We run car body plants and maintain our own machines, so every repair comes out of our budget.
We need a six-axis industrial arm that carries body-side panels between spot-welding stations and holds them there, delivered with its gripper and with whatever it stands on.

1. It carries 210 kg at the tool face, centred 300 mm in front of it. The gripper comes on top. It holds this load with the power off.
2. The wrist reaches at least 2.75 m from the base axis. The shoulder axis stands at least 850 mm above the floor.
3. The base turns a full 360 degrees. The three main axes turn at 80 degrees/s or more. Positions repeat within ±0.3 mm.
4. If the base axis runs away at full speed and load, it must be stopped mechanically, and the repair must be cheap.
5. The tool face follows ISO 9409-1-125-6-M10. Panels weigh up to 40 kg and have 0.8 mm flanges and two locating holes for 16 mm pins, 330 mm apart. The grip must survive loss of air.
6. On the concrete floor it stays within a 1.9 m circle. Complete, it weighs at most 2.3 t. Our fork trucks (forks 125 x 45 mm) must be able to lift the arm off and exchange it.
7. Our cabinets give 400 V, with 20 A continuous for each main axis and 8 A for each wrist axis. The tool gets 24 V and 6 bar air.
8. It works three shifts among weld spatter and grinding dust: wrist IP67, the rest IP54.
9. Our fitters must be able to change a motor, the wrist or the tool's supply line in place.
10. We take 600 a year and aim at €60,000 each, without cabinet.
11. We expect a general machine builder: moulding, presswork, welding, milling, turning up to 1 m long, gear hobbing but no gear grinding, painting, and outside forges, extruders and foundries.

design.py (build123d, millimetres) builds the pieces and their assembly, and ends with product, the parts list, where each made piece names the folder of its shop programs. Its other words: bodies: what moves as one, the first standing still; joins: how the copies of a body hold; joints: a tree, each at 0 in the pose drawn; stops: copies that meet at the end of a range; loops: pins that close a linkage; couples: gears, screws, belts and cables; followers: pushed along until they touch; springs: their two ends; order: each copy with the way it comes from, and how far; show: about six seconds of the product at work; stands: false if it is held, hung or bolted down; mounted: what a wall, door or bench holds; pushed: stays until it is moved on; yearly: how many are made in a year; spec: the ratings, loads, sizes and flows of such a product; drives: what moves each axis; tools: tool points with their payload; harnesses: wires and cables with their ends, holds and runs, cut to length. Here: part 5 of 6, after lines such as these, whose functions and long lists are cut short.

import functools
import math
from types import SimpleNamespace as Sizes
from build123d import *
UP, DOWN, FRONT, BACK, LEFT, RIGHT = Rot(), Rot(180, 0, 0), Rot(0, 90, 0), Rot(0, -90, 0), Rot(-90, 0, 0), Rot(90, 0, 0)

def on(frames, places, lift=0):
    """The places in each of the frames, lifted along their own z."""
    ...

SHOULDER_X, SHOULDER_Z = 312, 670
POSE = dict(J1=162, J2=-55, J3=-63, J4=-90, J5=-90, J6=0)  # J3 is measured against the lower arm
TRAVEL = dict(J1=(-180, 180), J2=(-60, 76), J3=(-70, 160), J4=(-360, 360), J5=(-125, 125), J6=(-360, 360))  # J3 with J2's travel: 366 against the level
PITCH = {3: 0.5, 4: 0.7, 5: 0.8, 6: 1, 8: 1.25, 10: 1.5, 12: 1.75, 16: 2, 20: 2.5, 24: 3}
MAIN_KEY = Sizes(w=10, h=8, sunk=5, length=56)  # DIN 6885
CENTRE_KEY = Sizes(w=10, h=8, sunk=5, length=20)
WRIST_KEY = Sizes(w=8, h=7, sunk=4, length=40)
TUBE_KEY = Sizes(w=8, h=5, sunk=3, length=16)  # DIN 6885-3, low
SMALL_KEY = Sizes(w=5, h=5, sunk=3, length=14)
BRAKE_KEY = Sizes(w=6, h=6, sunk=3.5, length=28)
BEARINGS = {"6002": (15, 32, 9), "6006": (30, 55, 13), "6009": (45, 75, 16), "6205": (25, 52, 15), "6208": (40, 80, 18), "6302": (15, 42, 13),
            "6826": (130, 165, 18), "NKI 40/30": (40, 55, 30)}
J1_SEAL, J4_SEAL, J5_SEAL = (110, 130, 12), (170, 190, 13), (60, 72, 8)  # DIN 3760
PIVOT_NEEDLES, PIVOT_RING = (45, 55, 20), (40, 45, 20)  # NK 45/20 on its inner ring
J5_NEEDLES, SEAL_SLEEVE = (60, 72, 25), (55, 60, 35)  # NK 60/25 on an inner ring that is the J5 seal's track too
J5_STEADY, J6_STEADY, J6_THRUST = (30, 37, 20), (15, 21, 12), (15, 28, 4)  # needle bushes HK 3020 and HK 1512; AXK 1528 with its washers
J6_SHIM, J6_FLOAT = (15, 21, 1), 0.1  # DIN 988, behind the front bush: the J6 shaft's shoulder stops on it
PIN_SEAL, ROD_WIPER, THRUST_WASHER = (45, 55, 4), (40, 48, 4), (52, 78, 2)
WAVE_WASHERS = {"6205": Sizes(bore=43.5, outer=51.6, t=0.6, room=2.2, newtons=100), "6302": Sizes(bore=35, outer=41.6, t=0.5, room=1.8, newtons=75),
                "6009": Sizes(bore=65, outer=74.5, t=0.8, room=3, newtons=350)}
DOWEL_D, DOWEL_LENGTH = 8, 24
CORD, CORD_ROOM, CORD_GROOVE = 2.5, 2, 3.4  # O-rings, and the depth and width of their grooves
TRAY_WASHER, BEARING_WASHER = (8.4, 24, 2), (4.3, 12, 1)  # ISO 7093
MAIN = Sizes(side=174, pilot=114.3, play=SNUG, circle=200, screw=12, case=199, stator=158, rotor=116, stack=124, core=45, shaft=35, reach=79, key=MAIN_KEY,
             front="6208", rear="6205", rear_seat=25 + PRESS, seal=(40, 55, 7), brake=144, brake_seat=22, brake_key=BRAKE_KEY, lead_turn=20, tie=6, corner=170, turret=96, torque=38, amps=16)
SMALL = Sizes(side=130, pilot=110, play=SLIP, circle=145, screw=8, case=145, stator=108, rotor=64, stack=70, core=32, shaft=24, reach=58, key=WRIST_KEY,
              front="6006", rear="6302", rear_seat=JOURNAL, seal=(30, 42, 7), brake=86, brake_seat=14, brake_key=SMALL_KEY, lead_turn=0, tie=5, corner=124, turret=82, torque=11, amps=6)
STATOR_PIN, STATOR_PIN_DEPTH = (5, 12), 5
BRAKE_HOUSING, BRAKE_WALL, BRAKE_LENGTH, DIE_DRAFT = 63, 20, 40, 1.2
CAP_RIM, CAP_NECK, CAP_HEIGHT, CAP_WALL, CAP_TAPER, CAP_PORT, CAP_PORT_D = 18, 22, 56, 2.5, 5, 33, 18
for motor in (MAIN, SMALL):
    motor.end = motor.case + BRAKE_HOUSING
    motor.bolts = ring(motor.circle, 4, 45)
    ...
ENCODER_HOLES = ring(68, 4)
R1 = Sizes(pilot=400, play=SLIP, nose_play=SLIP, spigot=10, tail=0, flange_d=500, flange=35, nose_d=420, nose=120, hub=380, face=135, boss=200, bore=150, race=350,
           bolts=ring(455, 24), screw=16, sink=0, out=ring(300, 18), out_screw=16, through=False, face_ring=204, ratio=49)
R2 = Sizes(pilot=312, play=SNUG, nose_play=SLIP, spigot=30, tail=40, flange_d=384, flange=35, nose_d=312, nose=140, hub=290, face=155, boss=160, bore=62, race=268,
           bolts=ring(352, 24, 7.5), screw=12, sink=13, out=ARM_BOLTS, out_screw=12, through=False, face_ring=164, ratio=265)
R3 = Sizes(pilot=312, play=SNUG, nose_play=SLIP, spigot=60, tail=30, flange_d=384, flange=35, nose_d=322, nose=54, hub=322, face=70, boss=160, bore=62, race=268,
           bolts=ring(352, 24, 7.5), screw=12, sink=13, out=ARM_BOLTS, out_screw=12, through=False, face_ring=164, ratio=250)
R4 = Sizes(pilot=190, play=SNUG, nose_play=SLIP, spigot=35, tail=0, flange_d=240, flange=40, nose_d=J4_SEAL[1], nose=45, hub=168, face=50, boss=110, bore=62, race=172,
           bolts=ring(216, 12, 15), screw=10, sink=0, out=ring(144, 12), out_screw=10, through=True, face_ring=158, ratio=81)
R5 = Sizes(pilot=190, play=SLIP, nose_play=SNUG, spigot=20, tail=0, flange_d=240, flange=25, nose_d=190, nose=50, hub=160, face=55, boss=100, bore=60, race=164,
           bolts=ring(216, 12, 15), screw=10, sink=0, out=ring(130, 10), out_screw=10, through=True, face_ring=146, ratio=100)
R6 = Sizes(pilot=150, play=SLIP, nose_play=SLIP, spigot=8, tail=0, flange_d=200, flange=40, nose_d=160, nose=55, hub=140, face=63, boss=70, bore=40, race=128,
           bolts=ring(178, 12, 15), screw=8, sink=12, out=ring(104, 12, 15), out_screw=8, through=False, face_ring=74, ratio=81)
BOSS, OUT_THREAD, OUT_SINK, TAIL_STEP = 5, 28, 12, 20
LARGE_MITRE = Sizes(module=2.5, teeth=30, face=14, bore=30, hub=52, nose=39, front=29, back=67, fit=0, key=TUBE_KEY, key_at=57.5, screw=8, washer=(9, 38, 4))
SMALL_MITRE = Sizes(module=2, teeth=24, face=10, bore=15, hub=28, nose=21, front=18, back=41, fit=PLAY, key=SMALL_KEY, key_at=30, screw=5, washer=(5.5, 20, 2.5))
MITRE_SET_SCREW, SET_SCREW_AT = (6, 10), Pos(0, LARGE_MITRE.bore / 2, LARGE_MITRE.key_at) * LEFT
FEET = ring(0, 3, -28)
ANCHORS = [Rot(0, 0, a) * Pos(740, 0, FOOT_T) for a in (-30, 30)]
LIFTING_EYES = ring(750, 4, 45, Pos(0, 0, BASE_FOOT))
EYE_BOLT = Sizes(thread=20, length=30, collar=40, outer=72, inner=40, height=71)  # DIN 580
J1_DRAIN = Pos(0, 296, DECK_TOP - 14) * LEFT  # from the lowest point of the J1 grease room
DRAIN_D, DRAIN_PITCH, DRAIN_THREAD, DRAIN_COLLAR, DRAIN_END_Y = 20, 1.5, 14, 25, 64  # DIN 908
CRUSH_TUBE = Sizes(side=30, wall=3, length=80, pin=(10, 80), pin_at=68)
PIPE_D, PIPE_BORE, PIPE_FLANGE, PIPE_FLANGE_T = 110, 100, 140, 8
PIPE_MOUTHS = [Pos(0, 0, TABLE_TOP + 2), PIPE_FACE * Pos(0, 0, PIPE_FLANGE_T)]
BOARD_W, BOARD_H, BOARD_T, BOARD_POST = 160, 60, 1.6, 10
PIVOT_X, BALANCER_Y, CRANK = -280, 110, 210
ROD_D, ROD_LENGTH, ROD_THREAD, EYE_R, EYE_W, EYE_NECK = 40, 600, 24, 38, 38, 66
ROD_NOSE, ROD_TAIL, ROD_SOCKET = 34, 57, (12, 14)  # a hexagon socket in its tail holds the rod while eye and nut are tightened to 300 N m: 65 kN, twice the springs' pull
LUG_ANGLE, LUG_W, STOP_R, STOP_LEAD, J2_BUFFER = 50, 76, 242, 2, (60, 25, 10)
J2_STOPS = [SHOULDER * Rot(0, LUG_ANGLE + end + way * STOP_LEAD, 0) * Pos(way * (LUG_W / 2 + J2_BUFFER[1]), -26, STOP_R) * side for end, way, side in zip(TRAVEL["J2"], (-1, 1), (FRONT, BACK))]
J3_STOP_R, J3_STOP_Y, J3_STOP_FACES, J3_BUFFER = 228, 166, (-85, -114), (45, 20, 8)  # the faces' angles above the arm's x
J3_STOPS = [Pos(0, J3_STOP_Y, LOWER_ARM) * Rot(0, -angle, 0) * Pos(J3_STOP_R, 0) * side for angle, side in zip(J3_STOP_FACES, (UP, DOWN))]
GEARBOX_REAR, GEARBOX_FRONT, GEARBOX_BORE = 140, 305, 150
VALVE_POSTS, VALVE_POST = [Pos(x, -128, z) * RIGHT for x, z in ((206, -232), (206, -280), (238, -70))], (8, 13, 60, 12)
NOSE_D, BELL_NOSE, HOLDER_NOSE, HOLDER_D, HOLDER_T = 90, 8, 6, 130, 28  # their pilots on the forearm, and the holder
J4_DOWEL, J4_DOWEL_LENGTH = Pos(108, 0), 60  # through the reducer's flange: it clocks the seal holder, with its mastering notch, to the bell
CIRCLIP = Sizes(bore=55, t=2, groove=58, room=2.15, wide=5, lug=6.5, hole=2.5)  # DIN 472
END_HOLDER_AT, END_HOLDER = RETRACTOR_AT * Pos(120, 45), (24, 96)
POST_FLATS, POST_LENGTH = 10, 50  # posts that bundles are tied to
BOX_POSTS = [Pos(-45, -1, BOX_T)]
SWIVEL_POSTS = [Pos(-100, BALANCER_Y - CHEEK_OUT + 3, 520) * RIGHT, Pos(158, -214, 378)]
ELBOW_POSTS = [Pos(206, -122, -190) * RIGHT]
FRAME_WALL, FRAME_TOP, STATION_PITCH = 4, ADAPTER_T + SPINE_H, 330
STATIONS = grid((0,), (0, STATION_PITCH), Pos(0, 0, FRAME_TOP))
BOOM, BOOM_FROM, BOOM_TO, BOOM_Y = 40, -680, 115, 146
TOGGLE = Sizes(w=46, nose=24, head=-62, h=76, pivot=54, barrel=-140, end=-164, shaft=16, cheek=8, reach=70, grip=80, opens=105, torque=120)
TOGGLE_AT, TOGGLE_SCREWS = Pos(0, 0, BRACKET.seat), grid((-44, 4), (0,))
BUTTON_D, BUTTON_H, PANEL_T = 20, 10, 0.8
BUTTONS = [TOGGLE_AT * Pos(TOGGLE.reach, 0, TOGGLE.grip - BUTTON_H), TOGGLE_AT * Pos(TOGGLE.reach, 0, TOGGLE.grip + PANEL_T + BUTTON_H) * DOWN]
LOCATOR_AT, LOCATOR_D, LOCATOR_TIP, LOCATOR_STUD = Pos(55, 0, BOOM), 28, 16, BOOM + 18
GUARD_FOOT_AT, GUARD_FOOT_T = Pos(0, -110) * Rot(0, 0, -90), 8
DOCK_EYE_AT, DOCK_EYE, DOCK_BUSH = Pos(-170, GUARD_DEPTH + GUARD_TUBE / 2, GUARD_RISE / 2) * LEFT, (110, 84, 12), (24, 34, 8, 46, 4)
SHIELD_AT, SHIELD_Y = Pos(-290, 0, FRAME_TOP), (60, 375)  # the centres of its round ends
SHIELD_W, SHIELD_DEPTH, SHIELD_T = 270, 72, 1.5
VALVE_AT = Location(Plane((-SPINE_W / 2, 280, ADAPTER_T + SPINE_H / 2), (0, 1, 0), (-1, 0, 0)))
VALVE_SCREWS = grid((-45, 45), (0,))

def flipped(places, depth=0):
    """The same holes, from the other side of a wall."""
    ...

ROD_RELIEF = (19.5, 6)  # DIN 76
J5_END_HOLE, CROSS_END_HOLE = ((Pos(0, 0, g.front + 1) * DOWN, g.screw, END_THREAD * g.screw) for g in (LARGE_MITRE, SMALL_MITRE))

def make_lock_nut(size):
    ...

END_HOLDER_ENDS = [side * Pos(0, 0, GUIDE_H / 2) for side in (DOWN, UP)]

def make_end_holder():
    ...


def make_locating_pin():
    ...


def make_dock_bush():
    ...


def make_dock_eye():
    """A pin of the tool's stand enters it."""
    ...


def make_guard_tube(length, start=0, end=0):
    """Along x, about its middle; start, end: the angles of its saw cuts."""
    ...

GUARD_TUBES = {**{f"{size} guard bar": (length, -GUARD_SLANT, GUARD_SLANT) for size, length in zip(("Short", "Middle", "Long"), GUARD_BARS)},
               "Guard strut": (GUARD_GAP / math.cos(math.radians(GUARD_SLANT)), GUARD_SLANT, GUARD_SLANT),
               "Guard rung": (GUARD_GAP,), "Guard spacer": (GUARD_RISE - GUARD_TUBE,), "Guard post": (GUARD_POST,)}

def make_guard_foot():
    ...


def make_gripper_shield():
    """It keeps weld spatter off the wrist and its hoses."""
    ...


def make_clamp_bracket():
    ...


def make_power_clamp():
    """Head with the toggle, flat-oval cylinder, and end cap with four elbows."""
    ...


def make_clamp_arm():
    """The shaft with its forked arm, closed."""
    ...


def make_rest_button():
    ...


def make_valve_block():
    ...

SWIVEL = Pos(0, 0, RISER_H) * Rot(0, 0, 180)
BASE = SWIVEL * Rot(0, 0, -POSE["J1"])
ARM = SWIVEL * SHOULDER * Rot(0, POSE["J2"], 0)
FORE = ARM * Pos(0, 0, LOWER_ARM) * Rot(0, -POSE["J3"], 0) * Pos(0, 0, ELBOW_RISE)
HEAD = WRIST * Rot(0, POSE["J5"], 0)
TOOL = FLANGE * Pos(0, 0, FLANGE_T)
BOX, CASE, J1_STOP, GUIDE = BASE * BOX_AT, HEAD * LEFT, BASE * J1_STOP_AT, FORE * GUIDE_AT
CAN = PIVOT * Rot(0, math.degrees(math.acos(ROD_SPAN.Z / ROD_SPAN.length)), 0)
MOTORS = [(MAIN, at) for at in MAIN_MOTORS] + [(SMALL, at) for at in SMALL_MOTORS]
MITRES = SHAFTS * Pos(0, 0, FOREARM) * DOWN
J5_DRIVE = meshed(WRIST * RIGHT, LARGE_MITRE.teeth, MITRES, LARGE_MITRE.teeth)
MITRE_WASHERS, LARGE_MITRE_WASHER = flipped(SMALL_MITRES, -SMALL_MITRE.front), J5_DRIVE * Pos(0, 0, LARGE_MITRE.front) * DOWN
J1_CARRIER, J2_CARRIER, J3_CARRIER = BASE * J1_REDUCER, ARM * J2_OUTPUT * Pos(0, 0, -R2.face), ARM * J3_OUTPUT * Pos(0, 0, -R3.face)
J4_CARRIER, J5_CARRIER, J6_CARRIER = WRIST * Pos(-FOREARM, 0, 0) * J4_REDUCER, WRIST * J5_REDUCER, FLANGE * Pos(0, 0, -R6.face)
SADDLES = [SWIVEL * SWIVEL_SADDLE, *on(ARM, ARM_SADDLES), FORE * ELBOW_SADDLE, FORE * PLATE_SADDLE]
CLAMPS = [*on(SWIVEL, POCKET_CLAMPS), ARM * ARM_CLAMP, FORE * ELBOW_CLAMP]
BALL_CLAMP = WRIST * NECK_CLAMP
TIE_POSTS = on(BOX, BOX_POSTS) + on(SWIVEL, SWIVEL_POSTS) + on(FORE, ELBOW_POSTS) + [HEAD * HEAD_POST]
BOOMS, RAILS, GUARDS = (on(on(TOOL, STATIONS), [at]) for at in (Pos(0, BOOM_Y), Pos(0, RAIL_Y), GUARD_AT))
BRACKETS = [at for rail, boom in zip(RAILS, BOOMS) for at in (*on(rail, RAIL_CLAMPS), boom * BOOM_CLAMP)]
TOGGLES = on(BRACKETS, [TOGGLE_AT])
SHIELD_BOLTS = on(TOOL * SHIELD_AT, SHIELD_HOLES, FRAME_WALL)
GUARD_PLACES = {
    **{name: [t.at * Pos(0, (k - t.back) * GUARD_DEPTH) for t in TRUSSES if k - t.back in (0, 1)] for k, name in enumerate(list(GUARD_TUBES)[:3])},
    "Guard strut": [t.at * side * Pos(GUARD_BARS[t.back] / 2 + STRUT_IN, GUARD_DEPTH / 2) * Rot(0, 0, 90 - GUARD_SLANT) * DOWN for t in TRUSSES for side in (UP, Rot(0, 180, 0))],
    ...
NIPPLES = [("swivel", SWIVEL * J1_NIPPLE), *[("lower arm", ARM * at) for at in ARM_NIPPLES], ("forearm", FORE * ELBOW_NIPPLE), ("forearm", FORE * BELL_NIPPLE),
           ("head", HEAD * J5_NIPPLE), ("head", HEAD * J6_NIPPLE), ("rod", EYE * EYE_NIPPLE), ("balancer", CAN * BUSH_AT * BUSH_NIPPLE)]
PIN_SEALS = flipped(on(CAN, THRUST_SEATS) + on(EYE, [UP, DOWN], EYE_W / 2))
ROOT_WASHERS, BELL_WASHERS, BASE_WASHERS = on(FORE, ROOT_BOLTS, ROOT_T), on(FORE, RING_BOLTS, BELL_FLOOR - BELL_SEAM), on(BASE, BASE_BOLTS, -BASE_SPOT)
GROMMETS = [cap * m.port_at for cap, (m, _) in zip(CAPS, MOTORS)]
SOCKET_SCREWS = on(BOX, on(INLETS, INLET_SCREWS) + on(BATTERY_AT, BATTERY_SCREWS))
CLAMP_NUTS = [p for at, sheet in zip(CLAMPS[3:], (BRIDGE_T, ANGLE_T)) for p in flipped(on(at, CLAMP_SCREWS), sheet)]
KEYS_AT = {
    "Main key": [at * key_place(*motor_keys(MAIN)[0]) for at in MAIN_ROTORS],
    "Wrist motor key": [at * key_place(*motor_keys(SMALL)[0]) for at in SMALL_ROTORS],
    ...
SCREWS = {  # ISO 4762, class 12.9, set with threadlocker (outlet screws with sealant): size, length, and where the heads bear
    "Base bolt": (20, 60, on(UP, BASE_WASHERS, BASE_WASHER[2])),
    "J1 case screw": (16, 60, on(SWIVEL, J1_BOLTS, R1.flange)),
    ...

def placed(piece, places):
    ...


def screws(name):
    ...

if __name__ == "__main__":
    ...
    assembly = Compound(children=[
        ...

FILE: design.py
        *placed(make_guard_tube(*GUARD_TUBES["Long guard bar"]), on(GUARDS, GUARD_PLACES["Long guard bar"])),  # Long guard bar
        *placed(make_guard_tube(*GUARD_TUBES["Guard strut"]), on(GUARDS, GUARD_PLACES["Guard strut"])),  # Guard strut
        *placed(make_guard_tube(*GUARD_TUBES["Guard rung"]), on(GUARDS, GUARD_PLACES["Guard rung"])),  # Guard rung
        *placed(make_guard_tube(*GUARD_TUBES["Guard spacer"]), on(GUARDS, GUARD_PLACES["Guard spacer"])),  # Guard spacer
        *placed(make_guard_tube(*GUARD_TUBES["Guard post"]), on(GUARDS, GUARD_PLACES["Guard post"])),  # Guard post
        *placed(make_guard_foot(), on(on(TOOL, STATIONS), [GUARD_FOOT_AT])),  # Guard foot
        *placed(make_dock_eye(), on(GUARDS, [DOCK_EYE_AT])),  # Dock eye
        *placed(make_dock_bush(), on(GUARDS, [DOCK_EYE_AT], DOCK_BUSH[2])),  # Dock bush
        TOOL * SHIELD_AT * make_gripper_shield(),  # Gripper shield-1
        *placed(make_lock_nut(6), flipped(SHIELD_BOLTS, FRAME_WALL + SHIELD_T)),  # Shield nut
        *placed(make_clamp_bracket(), BRACKETS),  # Clamp bracket
        *placed(make_power_clamp(), TOGGLES),  # Power clamp
        *placed(make_clamp_arm(), TOGGLES),  # Clamp arm
        *placed(make_rest_button(), on(BRACKETS, BUTTONS)),  # Rest button
        *placed(make_locating_pin(), on(BOOMS, [LOCATOR_AT])),  # Locating pin
        *placed(make_lock_nut(12), flipped(on(BOOMS, [LOCATOR_AT]), BOOM)),  # Locator nut
        TOOL * VALVE_AT * make_valve_block(),  # Valve block-1
        FORE * END_HOLDER_AT * make_end_holder(),  # Hose end holder-1
        *screws("Base bolt"),  # Base bolt
        *screws("J1 case screw"),  # J1 case screw
        *screws("J1 carrier screw"),  # J1 carrier screw
        *screws("J1 stop screw"),  # J1 stop screw
        *screws("Base stop screw"),  # Base stop screw
        *screws("Pipe screw"),  # Pipe screw
        *screws("Box screw"),  # Box screw
        *screws("Board screw"),  # Board screw
        *screws("Inlet screw"),  # Inlet screw
        *screws("Earth screw"),  # Earth screw
        *screws("Panel screw"),  # Panel screw
        *screws("J2 case screw"),  # J2 case screw
        *screws("J2 arm screw"),  # J2 arm screw
        *screws("J3 case screw"),  # J3 case screw
        *screws("J3 arm screw"),  # J3 arm screw
        *screws("Main motor screw"),  # Main motor screw
        *screws("Wrist motor screw"),  # Wrist motor screw
        *screws("Main front screw"),  # Main front screw
        *screws("Wrist front screw"),  # Wrist front screw
        *screws("Main rear screw"),  # Main rear screw
        *screws("Wrist rear screw"),  # Wrist rear screw
        *screws("Bearing screw"),  # Bearing screw
        *screws("Brake screw"),  # Brake screw
        *screws("Encoder screw"),  # Encoder screw
        *screws("Cap screw"),  # Cap screw
        *screws("Pinion screw"),  # Pinion screw
        *screws("Balancer screw"),  # Balancer screw
        *screws("Bush screw"),  # Bush screw
        *screws("Balancer cover screw"),  # Balancer cover screw
        *screws("Pin screw"),  # Pin screw
        *screws("Elbow cover screw"),  # Elbow cover screw
        *screws("Valve plate screw"),  # Valve plate screw
        *screws("Manifold screw"),  # Manifold screw
        *screws("Coupling screw"),  # Coupling screw
        *screws("Forearm screw"),  # Forearm screw
        *screws("Bell ring screw"),  # Bell ring screw
        *screws("Holder screw"),  # Holder screw
        *screws("Hanger screw"),  # Hanger screw
        *screws("Cartridge screw"),  # Cartridge screw
        *screws("Mitre screw"),  # Mitre screw
        *screws("Large mitre screw"),  # Large mitre screw
        *screws("J4 case screw"),  # J4 case screw
        *screws("J4 carrier screw"),  # J4 carrier screw
        *screws("J5 carrier screw"),  # J5 carrier screw
        *screws("J5 case screw"),  # J5 case screw
        *screws("J6 case screw"),  # J6 case screw
        *screws("Flange screw"),  # Flange screw
        *screws("Gear case screw"),  # Gear case screw
        *screws("Gear cover screw"),  # Gear cover screw
        *screws("Main outlet screw"),  # Main outlet screw
        *screws("Wrist outlet screw"),  # Wrist outlet screw
        *screws("Pocket bolt"),  # Pocket bolt
        *screws("Saddle screw"),  # Saddle screw
        *screws("Arm cover screw"),  # Arm cover screw
        *screws("Harness plate screw"),  # Harness plate screw
        *screws("Clamp foot screw"),  # Clamp foot screw
        *screws("Clamp screw"),  # Clamp screw
        *screws("Post screw"),  # Post screw
        *screws("Retractor screw"),  # Retractor screw
        *screws("Slide screw"),  # Slide screw
        *screws("Rod post screw"),  # Rod post screw
        *screws("Slider screw"),  # Slider screw
        *screws("Guide screw"),  # Guide screw
        *screws("End holder screw"),  # End holder screw
        *screws("Tool screw"),  # Tool screw
        *screws("Guard screw"),  # Guard screw
        *screws("Shield screw"),  # Shield screw
        *screws("Valve screw"),  # Valve screw
        *screws("Power clamp screw"),  # Power clamp screw
    ])


# ================================================================ pieces
YELLOW, BLACK, GREY, WHITE, RED = "#ffb20a paint", "#1b1f27 paint", "#4c5565 paint", "#e6e9f0 paint", "#e81c30 plastic"
IRON, ALUMINIUM, CAST_ALUMINIUM, STEEL, SHEET, SHAFT_STEEL = "ductile iron", "aluminium 6061-T6", "aluminium A356", "mild steel S235", "steel DC01", "alloy steel 42CrMo4"
SPRING_NAMES = ["Balancer spring", "Middle balancer spring", "Inner balancer spring"]
MADE = [
    (STEEL, WHITE, "Riser top", "Riser shell", "Riser rib", "Riser foot"),
    ("cast iron", GREY, "Base"),
    (SHEET, "#2a3342 paint", "Connector box", "Box floor", "Connector panel"),
    (STEEL, "#2a3342 paint", "Box frame"),
    ("rubber EPDM", "black rubber", "Box gasket"),
    ("FR4", "green", "Encoder board"),
    (IRON, YELLOW, "Swivel body", "Lower arm", "Balancer can", "Wrist housing"),
    (CAST_ALUMINIUM, YELLOW, "Wrist head", "Elbow housing", "Forearm", "Gear case", "Gear cover"),
    (ALUMINIUM, YELLOW, "Bell ring", "Seal holder", "J5 cover", "Clamp bracket"),
    (STEEL, YELLOW, *GUARD_TUBES, "Guard foot", "Dock eye"),
    ("steel C45", YELLOW, "Balancer plate"),
    (STEEL, YELLOW, "Balancer cover", "Elbow cover", "Arm cover", "Harness hanger"),
    (STEEL, BLACK, "Left fork pocket", "Right fork pocket", "Mast", "Mast plate", "Mast gusset", "Harness plate", "Hose bridge", "Hose angle"),
    (ALUMINIUM, "#2a3342 paint", "Tool adapter", "Gripper spine", "Gripper boom", "Upper rail", "Lower rail"),
    (ALUMINIUM, "aluminium", "Dock pin"),
    ("aluminium 5052-H32", WHITE, "Valve plate"),
    ("steel C45", "steel", "Locating pin"),
    (SHEET, "zinc steel", "Gripper shield"),
    ("steel C45", "steel", "Cable pipe", "Spring disc", "J4 rear tube", "J4 front tube", "J5 rear tube", "J5 front tube", "Mitre spacer"),
    ("steel C45", "blackened steel", "Tool flange", "J1 stop block", "Base stop"),
    (SHAFT_STEEL, "blackened steel", "Rod eye", "Pivot pin", "Rod pin", "J1 stop pin"),
    ("bearing steel 100Cr6", "steel", "Eye spacer"),
    ("stainless steel 304", "stainless steel", "Cartridge shim", "Slide rod", "Slide stop"),
    (SHAFT_STEEL, "steel", "Balancer rod", "J6 rear shaft", "J6 front shaft", "Cross shaft", "Main motor shaft", "Wrist motor shaft"),
    (SHAFT_STEEL, "steel", "Centre gear", "J1 pinion", "J4 pinion", "J5 pinion", "J6 pinion", "J4 gear", "J5 gear", "J6 gear", "Cross gear"),
    ("spring steel", "steel", *SPRING_NAMES, "Return spring"),
    ("phosphor bronze", "bronze", "Guide bush"),
    (ALUMINIUM, "aluminium", "Bearing cartridge", "Bearing holder", "Retractor post"),
    (ALUMINIUM, BLACK, "Main motor flange", "Wrist motor flange"),
    (CAST_ALUMINIUM, BLACK, "Main brake housing", "Wrist brake housing"),
    ("aluminium 6063-T6", BLACK, "Main motor case", "Wrist motor case"),
    ("aluminium 6063-T6", YELLOW, "Harness saddle"),
    ("PC-ABS", RED, "Main encoder cap", "Wrist encoder cap"),
    ("ABS", "#b4bdd0 plastic", "Retractor tray", "Retractor lid"),
    ("acetal (POM)", "black plastic", "Hose guide", "Hose slider", "Rod post", "Dock bush"),
    (STEEL, "blackened steel", "Crush tube"),
]
PIECES = {name: {"folder": name.lower().replace(" ", "_"), "material": material, "finish": finish} for material, finish, *names in MADE for name in names}


def point(at):
    return [round(v, 4) for v in at.position]


def way(at):
    return [round(v, 7) for v in at.z_axis.direction]


def threads(places, size, depth, male=False, pitch=None):
    return [{"male": male, "d": size, "pitch": pitch or PITCH[size], "from": point(p), "to": point(p * Pos(0, 0, -depth))} for p in places]


def buy(name, what, material="steel", finish="steel", **more):
    PIECES[name] = {"bought": what, "material": material, "finish": finish, **more}


PIECES["Balancer rod"]["threads"] = (threads([Pos(0, 0, ROD_NOSE)], ROD_THREAD, ROD_NOSE - ROD_RELIEF[1], True)
                                     + threads([Pos(0, 0, -ROD_LENGTH - ROD_RELIEF[1])], ROD_THREAD, ROD_TAIL - ROD_RELIEF[1], True))
PIECES["Rod eye"]["threads"] = threads([Pos(-EYE_NECK, 0) * BACK], ROD_THREAD, 38)
PIECES["Locating pin"]["threads"] = threads([Pos(0, 0, 4 - BOOM)], 12, LOCATOR_STUD - BOOM + 4, True)
PIECES.update({name: {"bought": f"ISO4762 M{size}x{length}", "finish": "blackened steel"} for name, (size, length, _) in SCREWS.items()})
for name in ("J2 case screw", "J3 case screw", "Balancer screw", "Forearm screw"):
    PIECES[name]["finish"] = YELLOW
PIECES.update({f"{name} nut": {"bought": f"ISO10511 M{size}"} for name, size in (("Rod", ROD_THREAD), ("Locator", 12), ("Clamp", 8), ("Shield", 6), ("Socket", 4))})
PIECES.update({"Saddle nut": {"bought": "CLINCH M6"}, "Tool dowel": {"bought": "ISO2338 10x24"}, "Case dowel": {"bought": f"ISO2338 {DOWEL_D}x{DOWEL_LENGTH}"},
               "Forearm washer": {"bought": "ISO7089 M12", "finish": YELLOW}, "Bell washer": {"bought": "ISO7089 M12"}, "Base washer": {"bought": "ISO7089 M20"},
               "J4 dowel": {"bought": f"ISO2338 {DOWEL_D}x{J4_DOWEL_LENGTH}"}, "Bell O-ring": {"bought": f"ORING {NOSE_D - 2 * CORD:g}x{CORD}"},
               "Pipe O-ring": {"bought": f"ORING {PIPE_D - 2 * CORD_ROOM}x{CORD}"}, "Forearm O-ring": {"bought": f"ORING {GEARBOX_BORE - 2 * CORD:g}x{CORD}"}})
for name, key in (("Main key", MAIN_KEY), ("Wrist motor key", WRIST_KEY), ("Centre gear key", CENTRE_KEY), ("Tube key", TUBE_KEY),
                  ("Main brake key", BRAKE_KEY), ("Brake key", SMALL_KEY), ("Small key", SMALL_KEY)):
    buy(name, f"parallel key DIN6885 A {key.w} x {key.h} x {key.length}, steel C45")
IN_GREASE, IN_ALUMINIUM = ("6002", "6826"), (MAIN.front, MAIN.rear, SMALL.front, SMALL.rear, "6009")
BEARING_NAMES = {size: {"NKI 40/30": "Eye bearing"}.get(size, f"Bearing {size}") for size in BEARINGS}
for size, name in BEARING_NAMES.items():
    kind = "needle roller" if "NKI" in size else "sealed " * (size not in IN_GREASE) + "deep groove ball"
    for side in ("outer", "inner"):
        buy(f"{name} {side}", "{} bearing {}, {} x {} x {}".format(kind, size, *BEARINGS[size]) + ", C3, with creep-stop rings" * (size in IN_ALUMINIUM), "bearing steel")
for name, size in (("J1 seal", J1_SEAL), ("J4 seal", J4_SEAL), ("J5 seal", J5_SEAL), ("Main motor seal", MAIN.seal), ("Wrist motor seal", SMALL.seal)):
    buy(name, "rotary shaft seal {} x {} x {}, type A, nbr".format(*size), "rubber", "black rubber")
REDUCERS = {"J1": (R1, "hollow ", 4900, 45, 60, BLACK), "J2": (R2, "", 8500, 44, 71, YELLOW), "J3": (R3, "", 7900, 32, 52, YELLOW),  # N m, kg of case and carrier
            "J4": (R4, "hollow ", 1370, 8, 11, BLACK), "J5": (R5, "", 1370, 7, 9, YELLOW), "J6": (R6, "", 780, 6, 5, BLACK)}
for axis, (r, kind, torque, case_kg, carrier_kg, paint) in REDUCERS.items():
    unit = f"{kind}two-stage cycloidal reducer {r.flange_d} x {r.tail + r.spigot + r.face} with main bearings, seal and input gear, {r.ratio} to 1, {torque} N m"
    buy(f"{axis} reducer case", unit, finish=paint, grams=case_kg * 1000)
    buy(f"{axis} reducer carrier", unit, finish="blackened steel", grams=carrier_kg * 1000, threads=[] if r.through else threads(on(UP, r.out, r.face), r.out_screw, OUT_THREAD))
    buy(f"{axis} reducer input", unit)
    PIECES[f"{axis} O-ring"] = {"bought": f"ORING {r.pilot - 2 * CORD_ROOM}x{CORD}"}
    PIECES[f"{axis} face O-ring"] = {"bought": f"ORING {r.face_ring}x{CORD}"}
for size, m, power, holding, grams in (("Main", MAIN, 7, 55, (9300, 8400, 3900, 450)), ("Wrist", SMALL, 2.5, 12, (3400, 1300, 1300, 120))):
    PIECES[f"{size} O-ring"] = {"bought": f"ORING {int(m.pilot - 2 * CORD)}x{CORD}"}
    unit = f"frameless servo motor {m.stator} x {m.stack}, {m.torque} N m, {power} kW, 400 V, {m.amps} A, up to 4000 rpm"
    buy(f"{size} stator", unit, "laminated silicon steel", "copper", grams=grams[0])
    buy(f"{size} rotor", unit, "steel ring with neodymium magnets", "nickel", grams=grams[1])
    unit = f"spring-applied brake {holding} N m, 90 V, bore {m.brake_seat}, {m.brake} x {BRAKE_LENGTH}, flange"
    buy(f"{size} brake", unit, finish="zinc steel", grams=grams[2], threads=threads(on(UP, ENCODER_HOLES, BRAKE_LENGTH), 3, 8))
    buy(f"{size} brake disc", unit, finish="blackened steel", grams=grams[3])
for name, grams in (("Encoder", 220), ("Encoder disc", 30)):
    buy(name, "absolute encoder 58, battery-backed multiturn, 5 V serial, clamping hub 10, push-pull M12 socket", "aluminium", "black plastic", grams=grams)
for name, g in (("Large mitre gear", LARGE_MITRE), ("Small mitre gear", SMALL_MITRE)):
    buy(name, f"hardened mitre gear, module {g.module}, {g.teeth} teeth, bore {g.bore} with keyway", "hardened steel")
PIECES["Large mitre gear"]["threads"] = threads([SET_SCREW_AT * DOWN], MITRE_SET_SCREW[0], (LARGE_MITRE.hub - LARGE_MITRE.bore) / 2)
for name, g in (("Large mitre washer", LARGE_MITRE), ("Mitre washer", SMALL_MITRE)):
    buy(name, "hardened shaft end washer {} x {} x {}".format(*g.washer))
buy("Mitre set screw", "set screw with cup point and hexagon socket, M{} x {}, 45H".format(*MITRE_SET_SCREW), finish="blackened steel", threads=threads([DOWN], *MITRE_SET_SCREW, True))
for axis, (at, size, depth) in (("J5", J5_END_HOLE), ("J6", CROSS_END_HOLE)):
    PIECES[f"{axis} reducer input"]["threads"] = threads([at], size, depth)
for size, d in (("Main", 45), ("Wrist", 32)):
    buy(f"{size} end washer", f"shaft end washer 9 x {d} x 4", finish="blackened steel")
for axis, size in (("J5", J5_STEADY), ("J6", J6_STEADY)):
    buy(f"{axis} steady bush", "drawn cup needle bush HK {0}{2}, {0} x {1} x {2}".format(*size), "bearing steel")
buy("J6 thrust bearing", "needle thrust washer set AXK {0}{1}, {0} x {1} x {2}".format(*J6_THRUST), "bearing steel")
buy("J6 shim ring", "hardened shim ring DIN 988 {} x {} x {}".format(*J6_SHIM))
buy("Cartridge circlip", "bore circlip DIN 472 {bore} x {t}, groove {groove} x {room}".format(**vars(CIRCLIP)), "spring steel", "blackened steel", flexible=True)
for name, bearing in (("Main", MAIN.rear), ("Wrist", SMALL.rear), ("J4", "6009")):
    buy(f"{name} wave washer", "wave spring washer {bore} x {outer} x {t}, {newtons} N at {room}".format(**vars(WAVE_WASHERS[bearing])), "spring steel", flexible=True)
for name, size in (("Crush tube pin", CRUSH_TUBE.pin), ("Stator pin", STATOR_PIN)):
    buy(name, "slotted roll pin {} x {}, ISO 8752".format(*size), finish="blackened steel")
buy("Pin seal", "sealing ring G {} x {} x {}, nbr, lip outward".format(*PIN_SEAL), "rubber", "black rubber")
buy("Rod wiper", "rod wiper {} x {} x {}, nbr, in a steel case".format(*ROD_WIPER), "rubber", "black rubber")
buy("Thrust washer", "steel-backed PTFE thrust washer {} x {} x {}".format(*THRUST_WASHER), finish="bronze")
buy("Drain plug", f"screw plug DIN908 M{DRAIN_D}x{DRAIN_PITCH} with its seal", finish="zinc steel", threads=threads([UP], DRAIN_D, DRAIN_THREAD, True, DRAIN_PITCH))
buy("Pipe bush", f"push-in end bush with a rounded mouth for a {PIPE_BORE} mm cable pipe", "PA6", "black plastic")
for outer, inner, needles, race in (("Pivot bearing outer", "Pivot bearing inner", PIVOT_NEEDLES, PIVOT_RING), ("J5 needle bearing", "Seal sleeve", J5_NEEDLES, SEAL_SLEEVE)):
    buy(outer, "needle roller bearing NK {0}/{2}, {0} x {1} x {2}".format(*needles), "bearing steel")
    buy(inner, "hardened and ground inner ring IR {} x {} x {}".format(*race), "bearing steel")
buy("Cap grommet", f"push-in rubber grommet for an {CAP_PORT_D} mm hole, {CAP_PORT_D} x 14, {CAP_WALL} mm panel", "rubber", "black rubber", flexible=True)
buy("Outlet collar", "push-in gliding trumpet for conduit 52", "PA6", "black plastic")
buy("Bearing washer", "large washer ISO7093 M4, {1} x {2}".format(*BEARING_WASHER), finish="zinc steel")
buy("Tray washer", "large washer ISO7093 M8, {1} x {2}".format(*TRAY_WASHER), finish="zinc steel")
buy("Power socket", "M23 angled rotatable power socket, 6 pins, 630 V 28 A, M16x1.5", "brass", "black plastic", grams=60, threads=threads([UP], 16, 9, True, 1.5))
buy("Air inlet", "bulkhead air coupling M16x1.5, push-in 10", "brass", "nickel", threads=threads([UP], 16, 9, True, 1.5))
buy("Tool socket", "M12 panel socket, 5 pins, 60 V 4 A, M16x1.5", "brass", "nickel", threads=threads([UP], 16, 9, True, 1.5))
buy("Inlet nut", "panel nut M16x1.5", "brass", "nickel", threads=threads([Pos(0, 0, 4)], 16, 4, pitch=1.5))
buy("Power inlet", "heavy-duty panel connector 16 B, modular, 500 V, 12 pins of 40 A and 24 of 10 A", "aluminium", "grey paint", grams=260)
buy("Signal inlet", "heavy-duty panel connector 16 B, 16 pins, screened", "aluminium", "grey paint", grams=240)
buy("Battery case", "panel battery case with lid and four C cells, 6 V", "ABS", "black plastic", grams=380)
buy("Board standoff", "hexagon standoff M3 x 10, male and female", "brass", "brass", threads=threads([UP], 3, 3, True) + threads([Pos(0, 0, BOARD_POST)], 3, 7.5))
buy("Tie post", f"hexagon standoff M6 x {POST_LENGTH}, male and female", finish="zinc steel", threads=threads([UP], 6, 10, True))
buy("Valve plate pillar", "hexagon standoff M{0} x {2}, male and female".format(*VALVE_POST), finish="zinc steel",
    threads=threads([UP], VALVE_POST[0], VALVE_POST[3], True) + threads([Pos(0, 0, VALVE_POST[2])], VALVE_POST[0], 2.5 * VALVE_POST[0]))
buy("Valve manifold", "pneumatic manifold base with four stations, G1/4, with blanking plates and plugs", "aluminium", "aluminium", grams=750)
buy("Dress coupling", "service feed-through block with a push-in union 10 and an M12 coupler, 5 pins, 60 V 4 A", "aluminium", "aluminium", grams=220)
buy("Floor anchor", "bonded anchor M20 with nut and large washer", finish="zinc steel")
buy("Lifting eye", f"eye bolt DIN 580 M{EYE_BOLT.thread}, 1200 kg", finish="zinc steel", threads=threads([UP], EYE_BOLT.thread, EYE_BOLT.length, True))
for name, size in (("Stop buffer", J2_BUFFER), ("Elbow buffer", J3_BUFFER)):
    buy(name, "polyurethane stop buffer {} x {}, M{} stud".format(*size), "polyurethane rubber", "black rubber", threads=threads([UP], size[2], 12, True))
for name, size in (("Grease nipple", 6), ("Pin nipple", 10)):
    buy(name, f"grease nipple M{size}, DIN 71412 A, straight", finish="zinc steel", threads=threads([UP], size, 5.5, True))
buy("Hose clamp", "hinged dress-pack clamp for conduit 52, with foot", "PA6", "black plastic", grams=340)
buy("Wrist hose clamp", "hinged dress-pack clamp for conduit 52, on a post with a lockable ball joint", "PA6", "black plastic", grams=520)
buy("Hose end holder", "split end holder for conduit 52, with strain relief and two M6 inserts", "PA6", "black plastic", grams=150, threads=threads(END_HOLDER_ENDS, 6, 10))
# The gripper takes a body side frame by the flanges of its openings: two pins locate it, and each of six clamps holds it with 1.7 kN, also without air.
POWER_CLAMP = f"pneumatic toggle power clamp, cylinder bore 40, {TOGGLE.torque} N m at 5 bar, locks past centre, opens {TOGGLE.opens} degrees, with forked arm and push-in elbows 6; spare ports are plugged"
buy("Power clamp", POWER_CLAMP, "aluminium", "aluminium", grams=1400, threads=threads(flipped(TOGGLE_SCREWS), 8, 15))
buy("Clamp arm", POWER_CLAMP, finish="blackened steel", grams=480, threads=threads([TOGGLE_AT.inverse() * BUTTONS[1]], 8, 18))
buy("Rest button", f"hardened rest button with hexagon, {BUTTON_D - 4} x {BUTTON_H}, M8", "hardened steel", "blackened steel", threads=threads([UP], 8, 10, True))
buy("Valve block", "valve block with a 5/2 double solenoid valve 24 V, pressure switch and four pairs of push-in ports 6", "aluminium", "dark grey plastic", grams=700,
    threads=threads(flipped(VALVE_SCREWS), 6, 12))

# ================================================================ order of assembly; each step also names its copies' body and joins
BODIES, JOINS = {"base": []}, []  # glue is retaining compound


def copies(name, count, batch=0):
    return [f"{name}-{batch * count + k + 1}" for k in range(count)]


def put(body, names, side=None, travel=60, **joins):
    """Copies come in against the z of side. body: one for all, or one for each."""
    names = [n if n.rpartition("-")[2].isdigit() else n + "-1" for n in ([names] if isinstance(names, str) else names)]
    for name, home in zip(names, [body] * len(names) if isinstance(body, str) else body):
        BODIES.setdefault(home, []).append(name)
    JOINS.extend([name, other, kind] for kind, others in joins.items() for other in ([others] if isinstance(others, str) else others) for name in names)
    return {"put": names, **({"from": way(side), "travel": travel} if side else {})}


def fit(name, steps, side, travel):
    """A sub-assembly is built aside, and then put in."""
    return [{"group": name, "steps": steps}, {"put": ["@" + name], "from": way(side), "travel": travel}]


def screw_in(body, name, count=None, batch=0):
    _, length, places = SCREWS[name]
    count = count or len(places)
    return put(body, copies(name, count, batch), places[batch * count], length + 2)


def sideways(body, name, places, travel, middle, reach=400):
    """One by one: in from outside toward the middle, then along their own axis."""
    steps = []
    for k, at in enumerate(places):
        up, out = at.z_axis.direction, at.position - middle.position
        moves = [up * travel, (out - up * out.dot(up)).normalized() * reach]
        steps.append({**put(body, f"{name}-{k + 1}"), "path": [[round(v, 4) for v in move] for move in moves]})
    return steps


def screws_round(body, name, middle, reach=400):
    return sideways(body, name, SCREWS[name][2], SCREWS[name][1] + 14, middle, reach)


def key_in(body, name, number, shaft):
    return put(body, f"{name}-{number}", KEYS_AT[name][number - 1], 10, press=shaft)  # tight in a P9 seat, drawn at the nominal width


def bearing_in(size, number, outer, inner, side, travel):
    """outer, inner: the body of each ring, and the copy on which it is tight."""
    rings = [f"{BEARING_NAMES[size]} {which}-{number}" for which in ("outer", "inner")]
    JOINS.extend([name, home[1], "press"] for name, home in zip(rings, (outer, inner)) if home[1])
    return put([outer[0], inner[0]], rings, side, travel)


def stretched_on(body, name):
    return {**put(body, name), "in_place": "opened"}  # an O-ring stays whole, and is stretched into its groove


def reducer_in(axis, carrier, *bodies):
    return [put(list(bodies), [f"{axis} reducer {part}" for part in ("case", "carrier", "input")[:len(bodies)]]),
            stretched_on(bodies[0], f"{axis} O-ring"), put(bodies[1], f"{axis} face O-ring", carrier, 10)]


def clamp_on(body, bracket, k, side):
    """A bracket, with its hose clamp bolted on beforehand."""
    return fit(bracket.lower(), [put(body, bracket), put(body, CLAMP_COPIES[k + 3], CLAMPS[k + 3], 20), screw_in(body, "Clamp screw", 2, k),
                                 put(body, copies("Clamp nut", 2, k), CLAMP_NUTS[2 * k], 15)], side, 60)


def small_mitre_on(body, k):
    side = MITRE_WASHERS[k]
    return [put(body, f"Small mitre gear-{k + 1}", side, 30), put(body, f"Mitre washer-{k + 1}", side, 10), screw_in(body, "Mitre screw", 1, k)]


def pivot_in(k, side):
    """The inner ring is pressed against the pin's shoulder at the bench, and then slides into the needles."""
    pin = f"Pivot pin-{k}"
    return [*fit(f"pivot {k}", [put("swivel", pin), put("swivel", f"Pivot bearing inner-{k}", side * DOWN, 30, press=pin)], side, 80),
            screw_in("swivel", "Pin screw", 4, k - 1), put("swivel", f"Pin nipple-{k}", side, 10)]


def motor_in(k, body, gear):
    m, at = MOTORS[k]
    size, rotor, rear = "Main" if m is MAIN else "Wrist", f"J{k + 1} rotor", at * DOWN
    own = lambda name: f"{size} {name}-{k % 3 + 1}"
    common = lambda name: f"{name}-{k + 1}"
    shaft = own("motor shaft")
    JOINS.append([common("Encoder disc"), shaft, "press"])  # the encoder's own clamping ring grips the shaft
    return [*fit(f"J{k + 1} motor", [
        put(rotor, shaft),
        put(rotor, own("rotor"), rear, 260, glue=shaft),
        *fit(f"J{k + 1} flange", [put(body, own("motor flange")), bearing_in(m.front, k % 3 + 1, (body, None), (rotor, shaft), rear, 30),
                                  put(body, copies("Bearing washer", 3, k), rear, 10), screw_in(body, "Bearing screw", 3, k)], at, 120),  # pressed on by the inner ring
        bearing_in(m.rear, k % 3 + 1, (body, None), (rotor, shaft), rear, 100),
        key_in(rotor, "Main brake key" if m is MAIN else "Brake key", k % 3 + 1, shaft),
        *fit(f"J{k + 1} stator", [put(body, own("motor case")), put(body, own("stator"), at, 160, press=own("motor case")),
                                  put(body, common("Stator pin"), at * m.pin_at, 20, press=own("motor case")), put(body, common("Power socket"), at * m.socket_at, 20)], rear, 260),
        screw_in(body, f"{size} front screw", 4, k % 3),
        *fit(f"J{k + 1} brake housing", [put(body, own("brake housing")), put(body, own("wave washer"), at, 30)], rear, 100),
        screw_in(body, f"{size} rear screw", 4, k % 3),
        put([body, rotor], [own("brake"), own("brake disc")], rear, 80),
        screw_in(body, "Brake screw", 3, k),
        put([body, rotor], [common("Encoder"), common("Encoder disc")], rear, 40),
        screw_in(body, "Encoder screw", 2, k),
        put(body, own("encoder cap"), rear, 60),
        screw_in(body, "Cap screw", 4, k),
        put(body, common("Cap grommet"), GROMMETS[k], 10),
        put(body, own("motor seal"), at, 100, press=own("motor flange")),
        put(body, own("O-ring"), at, 20),
        key_in(rotor, "Main key" if m is MAIN else "Wrist motor key", k % 3 + 1, shaft),
        put(rotor, gear, at, 90),
        put(rotor, own("end washer"), at, 100),
        screw_in(rotor, "Pinion screw", 1, k),
    ], rear, 180), screw_in(body, f"{size} motor screw", 4, k % 3)]


TO_LEFT, TO_RIGHT, AHEAD, BEHIND = SWIVEL * LEFT, SWIVEL * RIGHT, FORE * FRONT, FORE * BACK
RISER_STEPS = [  # MAG fillet welds; the base's seat is milled and tapped once ribs and shell are on, and the feet come last
    put("base", "Riser top"),
    *[put("base", name, DOWN, weld="Riser top-1") for name in copies("Riser rib", 4) + copies("Riser shell", 2)],
    *[put("base", f"Riser foot-{k + 1}", DOWN, weld=[f"Riser shell-{shell}", f"Riser rib-{k + 1}"]) for k, shell in enumerate((2, 1, 1))],
]

TURRET_STEPS = [
    put("swivel", "Swivel body"),
    put("swivel", "J1 seal", DOWN, 90, press="Swivel body-1"),
    *fit("J1 reducer", [*reducer_in("J1", J1_CARRIER, "swivel", "base", "J1 input"), key_in("J1 input", "Centre gear key", 1, "J1 reducer input-1"),
                        put("J1 input", "Centre gear", UP, press="J1 reducer input-1"),
                        bearing_in("6826", 1, ("swivel", None), ("J1 input", "J1 reducer input-1"), UP, 30)], DOWN, 80),
    screw_in("swivel", "J1 case screw"),
    *fit("base", [put("base", "Base"), put("J1 stop", "J1 stop pin", UP), put("base", "J1 stop block", UP), screw_in("base", "J1 stop screw"),
                  put("base", copies("Crush tube", 2), UP), *[put("base", f"Crush tube pin-{k}", BASE * BACK, 90, press=["J1 stop block-1", f"Crush tube-{k}"]) for k in (1, 2)],
                  put("base", "Drain plug", BASE * J1_DRAIN, 30)], DOWN, 120),
    screw_in("base", "J1 carrier screw"),
    *fit("cable pipe", [put("base", "Cable pipe"), stretched_on("base", "Pipe O-ring")], DOWN, 360),
    screw_in("base", "Pipe screw"),
    *[put("base", f"Pipe bush-{k + 1}", mouth, 30, press="Cable pipe-1") for k, mouth in enumerate(PIPE_MOUTHS)],
]
BALANCER_STEPS = [  # the springs are closed in a press; once the nut is on, the eye rests on the bush and keeps them caged
    put("balancer", "Balancer plate"),
    put("balancer", "Guide bush", CAN, 120),
    screw_in("balancer", "Bush screw"),
    put("balancer", "Rod wiper", CAN, 20, press="Guide bush-1"),
    *fit("rod", [put("rod", "Balancer rod"), put("rod", "Rod eye", CAN, 40)], CAN, 540),  # tightened on its shoulder at the bench, with high-strength threadlocker
    *[put("balancer", name, CAN * DOWN, 560) for name in SPRING_NAMES[::-1]],
    put("rod", "Spring disc", CAN * DOWN, 80),
    put("rod", "Rod nut", CAN * DOWN, 40),
    put("balancer", "Balancer can", CAN * DOWN, 540),
    screw_in("balancer", "Balancer screw"),
    bearing_in("NKI 40/30", 1, ("rod", "Rod eye-1"), ("lower arm", "Rod pin-1"), TO_LEFT, 40),
    *[put("balancer", f"Pivot bearing outer-{k}", side, 30, press="Balancer can-1") for k, side in ((1, TO_LEFT), (2, TO_RIGHT))],
    *[put(body, f"Pin seal-{k + 1}", PIN_SEALS[k] * DOWN, 10, press=home) for k, (body, home) in enumerate([("balancer", "Balancer can-1")] * 2 + [("rod", "Rod eye-1")] * 2)],
    *[put("balancer", f"Thrust washer-{k}", side, 10) for k, side in ((1, TO_LEFT), (2, TO_RIGHT))],
    put("lower arm", "Eye spacer", TO_RIGHT, 10),
    *[put(NIPPLES[k][0], f"Grease nipple-{k + 1}", NIPPLES[k][1], 10) for k in (7, 8)],
]
WRIST_SHAFT_STEPS = [
    put("J5 shaft", "J5 front tube"),
    put("J5 shaft", "J6 steady bush-1", BEHIND, 70, press="J5 front tube-1"),
    bearing_in("6006", 5, ("wrist", "Bearing cartridge-1"), ("J5 shaft", "J5 front tube-1"), AHEAD, 50),
    put("wrist", "Bearing cartridge", BEHIND, 760),
    put("wrist", "Cartridge circlip", AHEAD, 40, snap="Bearing cartridge-1"),
    put("J5 shaft", "Mitre spacer", AHEAD, 40),
    put("J6 shaft", "J6 front shaft", AHEAD, 760),
    put("J5 shaft", "J6 shim ring", AHEAD, 50),
    put("J5 shaft", "J6 steady bush-2", AHEAD, 50, press="J5 front tube-1"),
    put("J6 shaft", "J6 thrust bearing", AHEAD, 40),
    key_in("J6 shaft", "Small key", 2, "J6 front shaft-1"),
    key_in("J5 shaft", "Tube key", 4, "J5 front tube-1"),
    put("J5 shaft", "Large mitre gear-1", AHEAD, press="J5 front tube-1"),
    put("J5 shaft", "Mitre set screw-1", MITRES * SET_SCREW_AT, 14),
    *small_mitre_on("J6 shaft", 0),
]
GEAR_CASE_STEPS = [put("head", "Gear case"), put("head", "Seal sleeve", CASE * DOWN, 40, glue="Gear case-1")]
for k, body in enumerate(("first cross shaft", "second cross shaft")):
    shaft = f"Cross shaft-{k + 1}"
    GEAR_CASE_STEPS += [
        bearing_in("6002", 2 * k + 1, ("head", "Gear case-1"), (body, shaft), CASE * DOWN, 20),
        put(body, shaft, CASE, 130),
        bearing_in("6002", 2 * k + 2, ("head", "Gear case-1"), (body, shaft), CASE, 40),
        key_in(body, "Small key", 2 * k + 3, shaft),
        key_in(body, "Small key", 2 * k + 4, shaft),
        put(body, f"Cross gear-{k + 1}", CASE, 30, press=shaft),
        *small_mitre_on(body, k + 1),
    ]
WRIST_STEPS = [
    put("wrist", "Wrist housing"),
    put("wrist", "J5 needle bearing", CASE, 40, press="Wrist housing-1"),
    put("wrist", "J5 seal", CASE, 20, press="Wrist housing-1"),
    put("wrist", "Cartridge shim", BEHIND, 30),
    *fit("wrist shafts", WRIST_SHAFT_STEPS, BEHIND, 280),
    screw_in("wrist", "Cartridge screw"),
    *fit("J4 seal", [put("forearm", "Seal holder"), put("forearm", "J4 seal", BEHIND, 30, press="Seal holder-1")], BEHIND, 620),
    *fit("J4 reducer", [*reducer_in("J4", J4_CARRIER, "forearm", "wrist"), put("forearm", "J4 dowel", AHEAD, press="J4 reducer case-1")], BEHIND, 620),
    screw_in("wrist", "J4 carrier screw"),
    put("head", "Wrist head", HEAD * FRONT, 260),
    *fit("J5 reducer", [*reducer_in("J5", J5_CARRIER, "head", "wrist", "J5 input"), key_in("J5 input", "Tube key", 5, "J5 reducer input-1"),
                        put("J5 input", "Large mitre gear-2", CASE, 45), put("J5 input", "Large mitre washer", CASE, 10), screw_in("J5 input", "Large mitre screw"),
                        put("J5 input", "Mitre set screw-2", J5_DRIVE * SET_SCREW_AT, 14)], CASE * DOWN, 100),
    screw_in("wrist", "J5 carrier screw"),
    put("head", "J5 cover", CASE * DOWN, 40),
    screw_in("head", "J5 case screw"),
    *fit("J6 reducer", [*reducer_in("J6", J6_CARRIER, "head", "flange", "J6 input"), key_in("J6 input", "Small key", 7, "J6 reducer input-1"),
                        *small_mitre_on("J6 input", 3)], TOOL, 40),
    screw_in("head", "J6 case screw"),
    put("flange", "Tool flange", TOOL, 20),
    screw_in("flange", "Flange screw"),
    put("head", "Case dowel", CASE, 20, press="Wrist head-1"),  # m6 in H7, drawn at the nominal size
    *fit("gear case", GEAR_CASE_STEPS, CASE, 100),  # case and cover go on with flange sealant
    put("head", "Gear cover", CASE, 20),
    screw_in("head", "Gear case screw"),
    screw_in("head", "Gear cover screw"),
]
FOREARM_STEPS = [
    put("forearm", "Forearm"),
    put("forearm", "Bearing holder", BEHIND, 20),
    screw_in("forearm", "Holder screw"),
    *fit("bell", [put("forearm", "Bell ring"), put("forearm", "Bell O-ring", BEHIND, 20)], AHEAD, 20),
    put("forearm", copies("Bell washer", len(BELL_WASHERS)), AHEAD, 80),
    screw_in("forearm", "Bell ring screw"),
    bearing_in("6009", 1, ("forearm", "Bearing holder-1"), ("J4 shaft", "J4 rear tube-1"), BEHIND, 30),
    *fit("J4 shaft", [put("J4 shaft", "J4 front tube"), put("J4 shaft", "J5 steady bush", BEHIND, 90, press="J4 front tube-1"),
                      put("J4 shaft", "J4 rear tube", BEHIND, press="J4 front tube-1")], AHEAD, 1150),
    put("forearm", "J4 wave washer", AHEAD, 90),
    bearing_in("6009", 2, ("forearm", None), ("J4 shaft", "J4 front tube-1"), AHEAD, 90),
    key_in("J4 shaft", "Tube key", 1, "J4 rear tube-1"),
    key_in("J4 shaft", "Tube key", 2, "J4 front tube-1"),
    put("J4 shaft", "J4 reducer input", AHEAD, 70, press="J4 front tube-1"),
    put("J4 shaft", "J4 gear", BEHIND, 70, press="J4 rear tube-1"),
    put("J5 shaft", "J5 rear tube", BEHIND, 760),  # a bar through the open bell backs each rear length while its bearing and gear are pressed on
    bearing_in("6006", 4, ("J4 shaft", "J4 gear-1"), ("J5 shaft", "J5 rear tube-1"), BEHIND, 90),
    key_in("J5 shaft", "Tube key", 3, "J5 rear tube-1"),
    put("J5 shaft", "J5 gear", BEHIND, 80, press="J5 rear tube-1"),
    put("J6 shaft", "J6 rear shaft", BEHIND, 780),
    bearing_in("6302", 4, ("J5 shaft", "J5 gear-1"), ("J6 shaft", "J6 rear shaft-1"), BEHIND, 50),
    key_in("J6 shaft", "Small key", 1, "J6 rear shaft-1"),
    put("J6 shaft", "J6 gear", BEHIND, 40, press="J6 rear shaft-1"),
    *fit("wrist", WRIST_STEPS, AHEAD, 520),  # its two splines slide home
    *screws_round("forearm", "J4 case screw", FORE),
    put("forearm", "Forearm O-ring", BEHIND, 150),
]


def guard_steps(k):
    """One truss is welded flat in a jig, and the other is then built up on its spacers."""
    tubes = {name: copies(name, len(places), k) for name, places in GUARD_PLACES.items()}
    (short,), (back, front), (long,), struts, rungs, spacers, post = tubes.values()
    top, under, ahead, eye = GUARDS[k], GUARDS[k] * DOWN, GUARDS[k] * LEFT, f"Dock eye-{k + 1}"
    return [put("flange", back), put("flange", struts[:2] + rungs[:2], top, weld=back), put("flange", long, ahead, weld=struts[:2] + rungs[:2]),
            put("flange", f"Guard foot-{k + 1}", top, weld=back), put("flange", post, under, weld=long),
            put("flange", spacers[0], top, weld=back), put("flange", spacers[1], top, weld=long),
            put("flange", short, top, weld=spacers[0]), put("flange", struts[2:] + rungs[2:], top, weld=short), put("flange", front, top, weld=[spacers[1], *struts[2:], *rungs[2:]]),
            put("flange", eye, ahead, weld=[long, front]), put("flange", f"Dock bush-{k + 1}", ahead, 20, press=eye)]


def clamp_steps(k):
    """The two screws hold bracket and clamp together."""
    jaw = f"clamp {k + 1}"
    unit = [put(["flange", jaw], [f"Power clamp-{k + 1}", f"Clamp arm-{k + 1}"]), put(jaw, f"Rest button-{2 * k + 2}", TOOL * DOWN, 12)]
    return [*fit(f"bracket {k + 1}", [put("flange", f"Clamp bracket-{k + 1}"), put("flange", f"Rest button-{2 * k + 1}", TOOL, 12)], TOOL, 40),
            *fit(jaw, unit, TOOL, 60), screw_in("flange", "Power clamp screw", 2, k)]


GRIPPER_STEPS = [
    put("flange", "Tool adapter"),
    put("flange", "Gripper spine", TOOL, weld="Tool adapter-1"),
    put("flange", [*copies("Gripper boom", 2), "Upper rail", "Lower rail"], TOOL, weld="Gripper spine-1"),
    *[put("flange", f"Dock pin-{k}", TOOL * FRONT, glue=f"Gripper boom-{k}") for k in (1, 2)],
    put("flange", "Valve block", TOOL * BACK),
    screw_in("flange", "Valve screw"),
    put("flange", "Gripper shield", TOOL * DOWN),
    screw_in("flange", "Shield screw"),
    put("flange", copies("Shield nut", 4), TOOL * DOWN, 12),
    put("flange", copies("Locating pin", 2), TOOL, 70),
    put("flange", copies("Locator nut", 2), TOOL * DOWN, 20),
    *[step for k in range(2) for step in (*fit(f"guard {k + 1}", guard_steps(k), TOOL, 60), screw_in("flange", "Guard screw", 2, k))],
    *[step for k in range(len(TOGGLES)) for step in clamp_steps(k)],
]
SLIDE_STEPS = [
    put("forearm", "Hose guide"),
    put("forearm", "Outlet collar", AHEAD, 30, press="Hose guide-1"),
    put("forearm", [*copies("Slide rod", 2), "Slide stop"], BEHIND, 20),
    screw_in("forearm", "Slide screw"),
    put("forearm", "Return spring", BEHIND, 20),
    put("retractor", "Hose slider", BEHIND, 80),
    screw_in("retractor", "Slider screw"),
    put("forearm", "Rod post", BEHIND, 20),
    screw_in("forearm", "Rod post screw"),
]
SADDLE_STEPS = [step for k, body in enumerate(["swivel", "lower arm", "lower arm", "forearm", "forearm"])
                for step in (put(body, f"Harness saddle-{k + 1}", SADDLES[k], 36), screw_in(body, "Saddle screw", 2, k))]
ANCHOR_COPIES = copies("Floor anchor", len(FEET) * len(ANCHORS))
CLAMP_COPIES = copies("Hose clamp", len(CLAMPS))
POST_BODIES = ["base"] * len(BOX_POSTS) + ["swivel"] * len(SWIVEL_POSTS) + ["forearm"] * len(ELBOW_POSTS) + ["head"]
ORDER = [
    {"group": "riser", "steps": RISER_STEPS}, {"put": ["@riser"]},
    put("base", ANCHOR_COPIES, UP),
    put("base", copies("Base stop", 3), UP), screw_in("base", "Base stop screw"),
    *fit("turret", TURRET_STEPS, UP, 100),
    *sideways("base", "Base washer", BASE_WASHERS, 20, BASE),
    *screws_round("base", "Base bolt", BASE),
    *sideways("base", "Lifting eye", on(BASE, LIFTING_EYES), 40, BASE),
    *SADDLE_STEPS[:2],
    put("swivel", "Harness hanger", TO_LEFT), screw_in("swivel", "Hanger screw"),
    put("swivel", "Dress coupling", TO_RIGHT), screw_in("swivel", "Coupling screw"),
    screw_in("swivel", "Main outlet screw", 1, 0), put("swivel", "Grease nipple-1", NIPPLES[0][1], 10),
    *motor_in(0, "swivel", "J1 pinion"),
    *fit("J2 reducer", reducer_in("J2", J2_CARRIER, "swivel", "lower arm"), TO_LEFT, 100),
    screw_in("swivel", "J2 case screw"),
    *[put("swivel", f"Stop buffer-{k + 1}", SWIVEL * at, 15) for k, at in enumerate(J2_STOPS)],
    put("lower arm", "Lower arm", TO_LEFT, 240),
    screw_in("lower arm", "J2 arm screw"),
    *[put("lower arm", f"Elbow buffer-{k + 1}", ARM * at, 15) for k, at in enumerate(J3_STOPS)],
    *motor_in(1, "swivel", "J2 reducer input"),
    *fit("balancer", BALANCER_STEPS, CAN * DOWN, 700),
    *pivot_in(1, TO_LEFT), *pivot_in(2, TO_RIGHT),
    put("lower arm", "Rod pin", TO_LEFT, 210), screw_in("lower arm", "Pin screw", 4, 2),
    put("balancer", "Balancer cover", CAN * DOWN, 20), screw_in("balancer", "Balancer cover screw"),
    *fit("elbow", [put("forearm", "Elbow housing"), *fit("J3 reducer", reducer_in("J3", J3_CARRIER, "forearm", "lower arm"), TO_LEFT, 120), screw_in("forearm", "J3 case screw")], TO_RIGHT, 100),
    screw_in("lower arm", "J3 arm screw"),
    *motor_in(2, "forearm", "J3 reducer input"),
    *fit("forearm", FOREARM_STEPS, AHEAD, 160),
    *sideways("forearm", "Forearm washer", ROOT_WASHERS, 10, FORE, 60),
    *screws_round("forearm", "Forearm screw", FORE, 120),
    *motor_in(3, "forearm", "J4 pinion"), *motor_in(4, "forearm", "J5 pinion"), *motor_in(5, "forearm", "J6 pinion"),
    put("forearm", "Elbow cover", AHEAD, 20), screw_in("forearm", "Elbow cover screw"),
    *[put(body, f"Grease nipple-{k}", at, 10) for k, (body, at) in enumerate(NIPPLES[1:7], 2)],
    screw_in("forearm", "Main outlet screw", 1, 1), *[screw_in(body, "Wrist outlet screw", 1, k) for k, body in enumerate(["forearm", "forearm", "head", "flange"])],
    *fit("box", [put("base", "Connector box"), *[put("base", f"Box floor-{k}", side, weld="Connector box-1") for k, side in ((1, DOWN), (2, UP))],  # welded tight all round, and set on the base with sealant
                 put("base", "Box frame", BOX, weld=["Connector box-1", *copies("Box floor", 2)]), put("base", "Box gasket", BOX, glue="Box frame-1")], BOX, 60),
    screw_in("base", "Box screw"), screw_in("base", "Earth screw"),
    put("base", copies("Board standoff", 6), BOX, 10), put("base", "Encoder board", BOX, 200), screw_in("base", "Board screw"),
    *[put(body, f"Tie post-{k + 1}", TIE_POSTS[k], 12) for k, body in enumerate(POST_BODIES)],
    *fit("harness plate", [put("forearm", "Harness plate"), put("forearm", copies("Saddle nut", 2), FORE, 10, press="Harness plate-1")], FORE * DOWN, 20),
    screw_in("forearm", "Harness plate screw"),
    *SADDLE_STEPS[2:],
    put("lower arm", "Arm cover", TO_LEFT), *clamp_on("lower arm", "Hose bridge", 0, TO_LEFT), screw_in("lower arm", "Arm cover screw"),
    put("forearm", copies("Valve plate pillar", len(VALVE_POSTS)), TO_RIGHT, 14),
    *fit("valve plate", [put("forearm", "Valve plate"), put("forearm", "Valve manifold", TO_RIGHT, 20), screw_in("forearm", "Manifold screw")], TO_RIGHT, 60), screw_in("forearm", "Valve plate screw"),
    put("swivel", "Left fork pocket", TO_LEFT), screw_in("swivel", "Pocket bolt", 4, 0),
    *fit("right pocket", [put("swivel", "Right fork pocket"), put("swivel", "Mast", UP, weld="Right fork pocket-1"), put("swivel", "Mast plate", TO_LEFT, weld="Mast-1"),
                          put("swivel", copies("Mast gusset", 2), UP, weld=["Mast-1", "Right fork pocket-1"])], TO_RIGHT, 200),
    screw_in("swivel", "Pocket bolt", 4, 1),
    *clamp_on("forearm", "Hose angle", 1, FORE), put("forearm", copies("Retractor post", 2), FORE),
    *fit("tray", [put("forearm", "Retractor tray"), put("forearm", "Hose end holder", FORE), screw_in("forearm", "End holder screw", 1, 0)], FORE, 60),
    put("forearm", copies("Tray washer", 4), FORE), screw_in("forearm", "Post screw"), screw_in("forearm", "Retractor screw"),
    *fit("slide", SLIDE_STEPS, FORE, 120), screw_in("forearm", "Guide screw", 2, 0),
    *[step for k in range(3) for step in (put("swivel", CLAMP_COPIES[k], CLAMPS[k], 20), screw_in("swivel", "Clamp foot screw", 2, k))],
    put("wrist", "Wrist hose clamp", BALL_CLAMP, 20), screw_in("wrist", "Clamp foot screw", 2, 3),
    put("flange", "Tool dowel", TOOL, 20, press="Tool flange-1"),  # m6 in H7, drawn at the nominal size
    *fit("gripper", GRIPPER_STEPS, TOOL, 30),
    *screws_round("flange", "Tool screw", TOOL, 60),
    put("forearm", "Retractor lid", FORE), screw_in("forearm", "Guide screw", 2, 1), screw_in("forearm", "Guide screw", 2, 2),
    screw_in("forearm", "End holder screw", 1, 1),
    *fit("connector panel", [put("base", "Connector panel"), put("base", ["Signal inlet", "Power inlet", "Battery case"], BOX, 80), screw_in("base", "Inlet screw"),
                             put("base", copies("Socket nut", len(SOCKET_SCREWS)), BOX * DOWN, 80),
                             put("base", ["Air inlet", "Tool socket"], BOX, 20), put("base", copies("Inlet nut", 2), BOX * DOWN, 20)], BOX, 200),
    screw_in("base", "Panel screw"),
]


# ================================================================ joints and drives
def hinge(name, parent, body, at):
    limits = {"range": [end - POSE[name] for end in TRAVEL[name]]} if name in TRAVEL else {}
    return {"name": name, "type": "hinge", "on": parent, "moves": body, "at": point(at), "axis": way(at), **limits}


def couple(follows, drive, ratio, *between, **more):
    return {"follows": follows, "drive": drive, "ratio": ratio, "between": list(between), **more}


def rod_length(lean):
    return math.sqrt((SHOULDER_X - PIVOT_X) ** 2 + CRANK ** 2 - 2 * (SHOULDER_X - PIVOT_X) * CRANK * math.cos(math.radians(lean)))


JAWS = [f"clamp {k + 1}" for k in range(len(TOGGLES))]
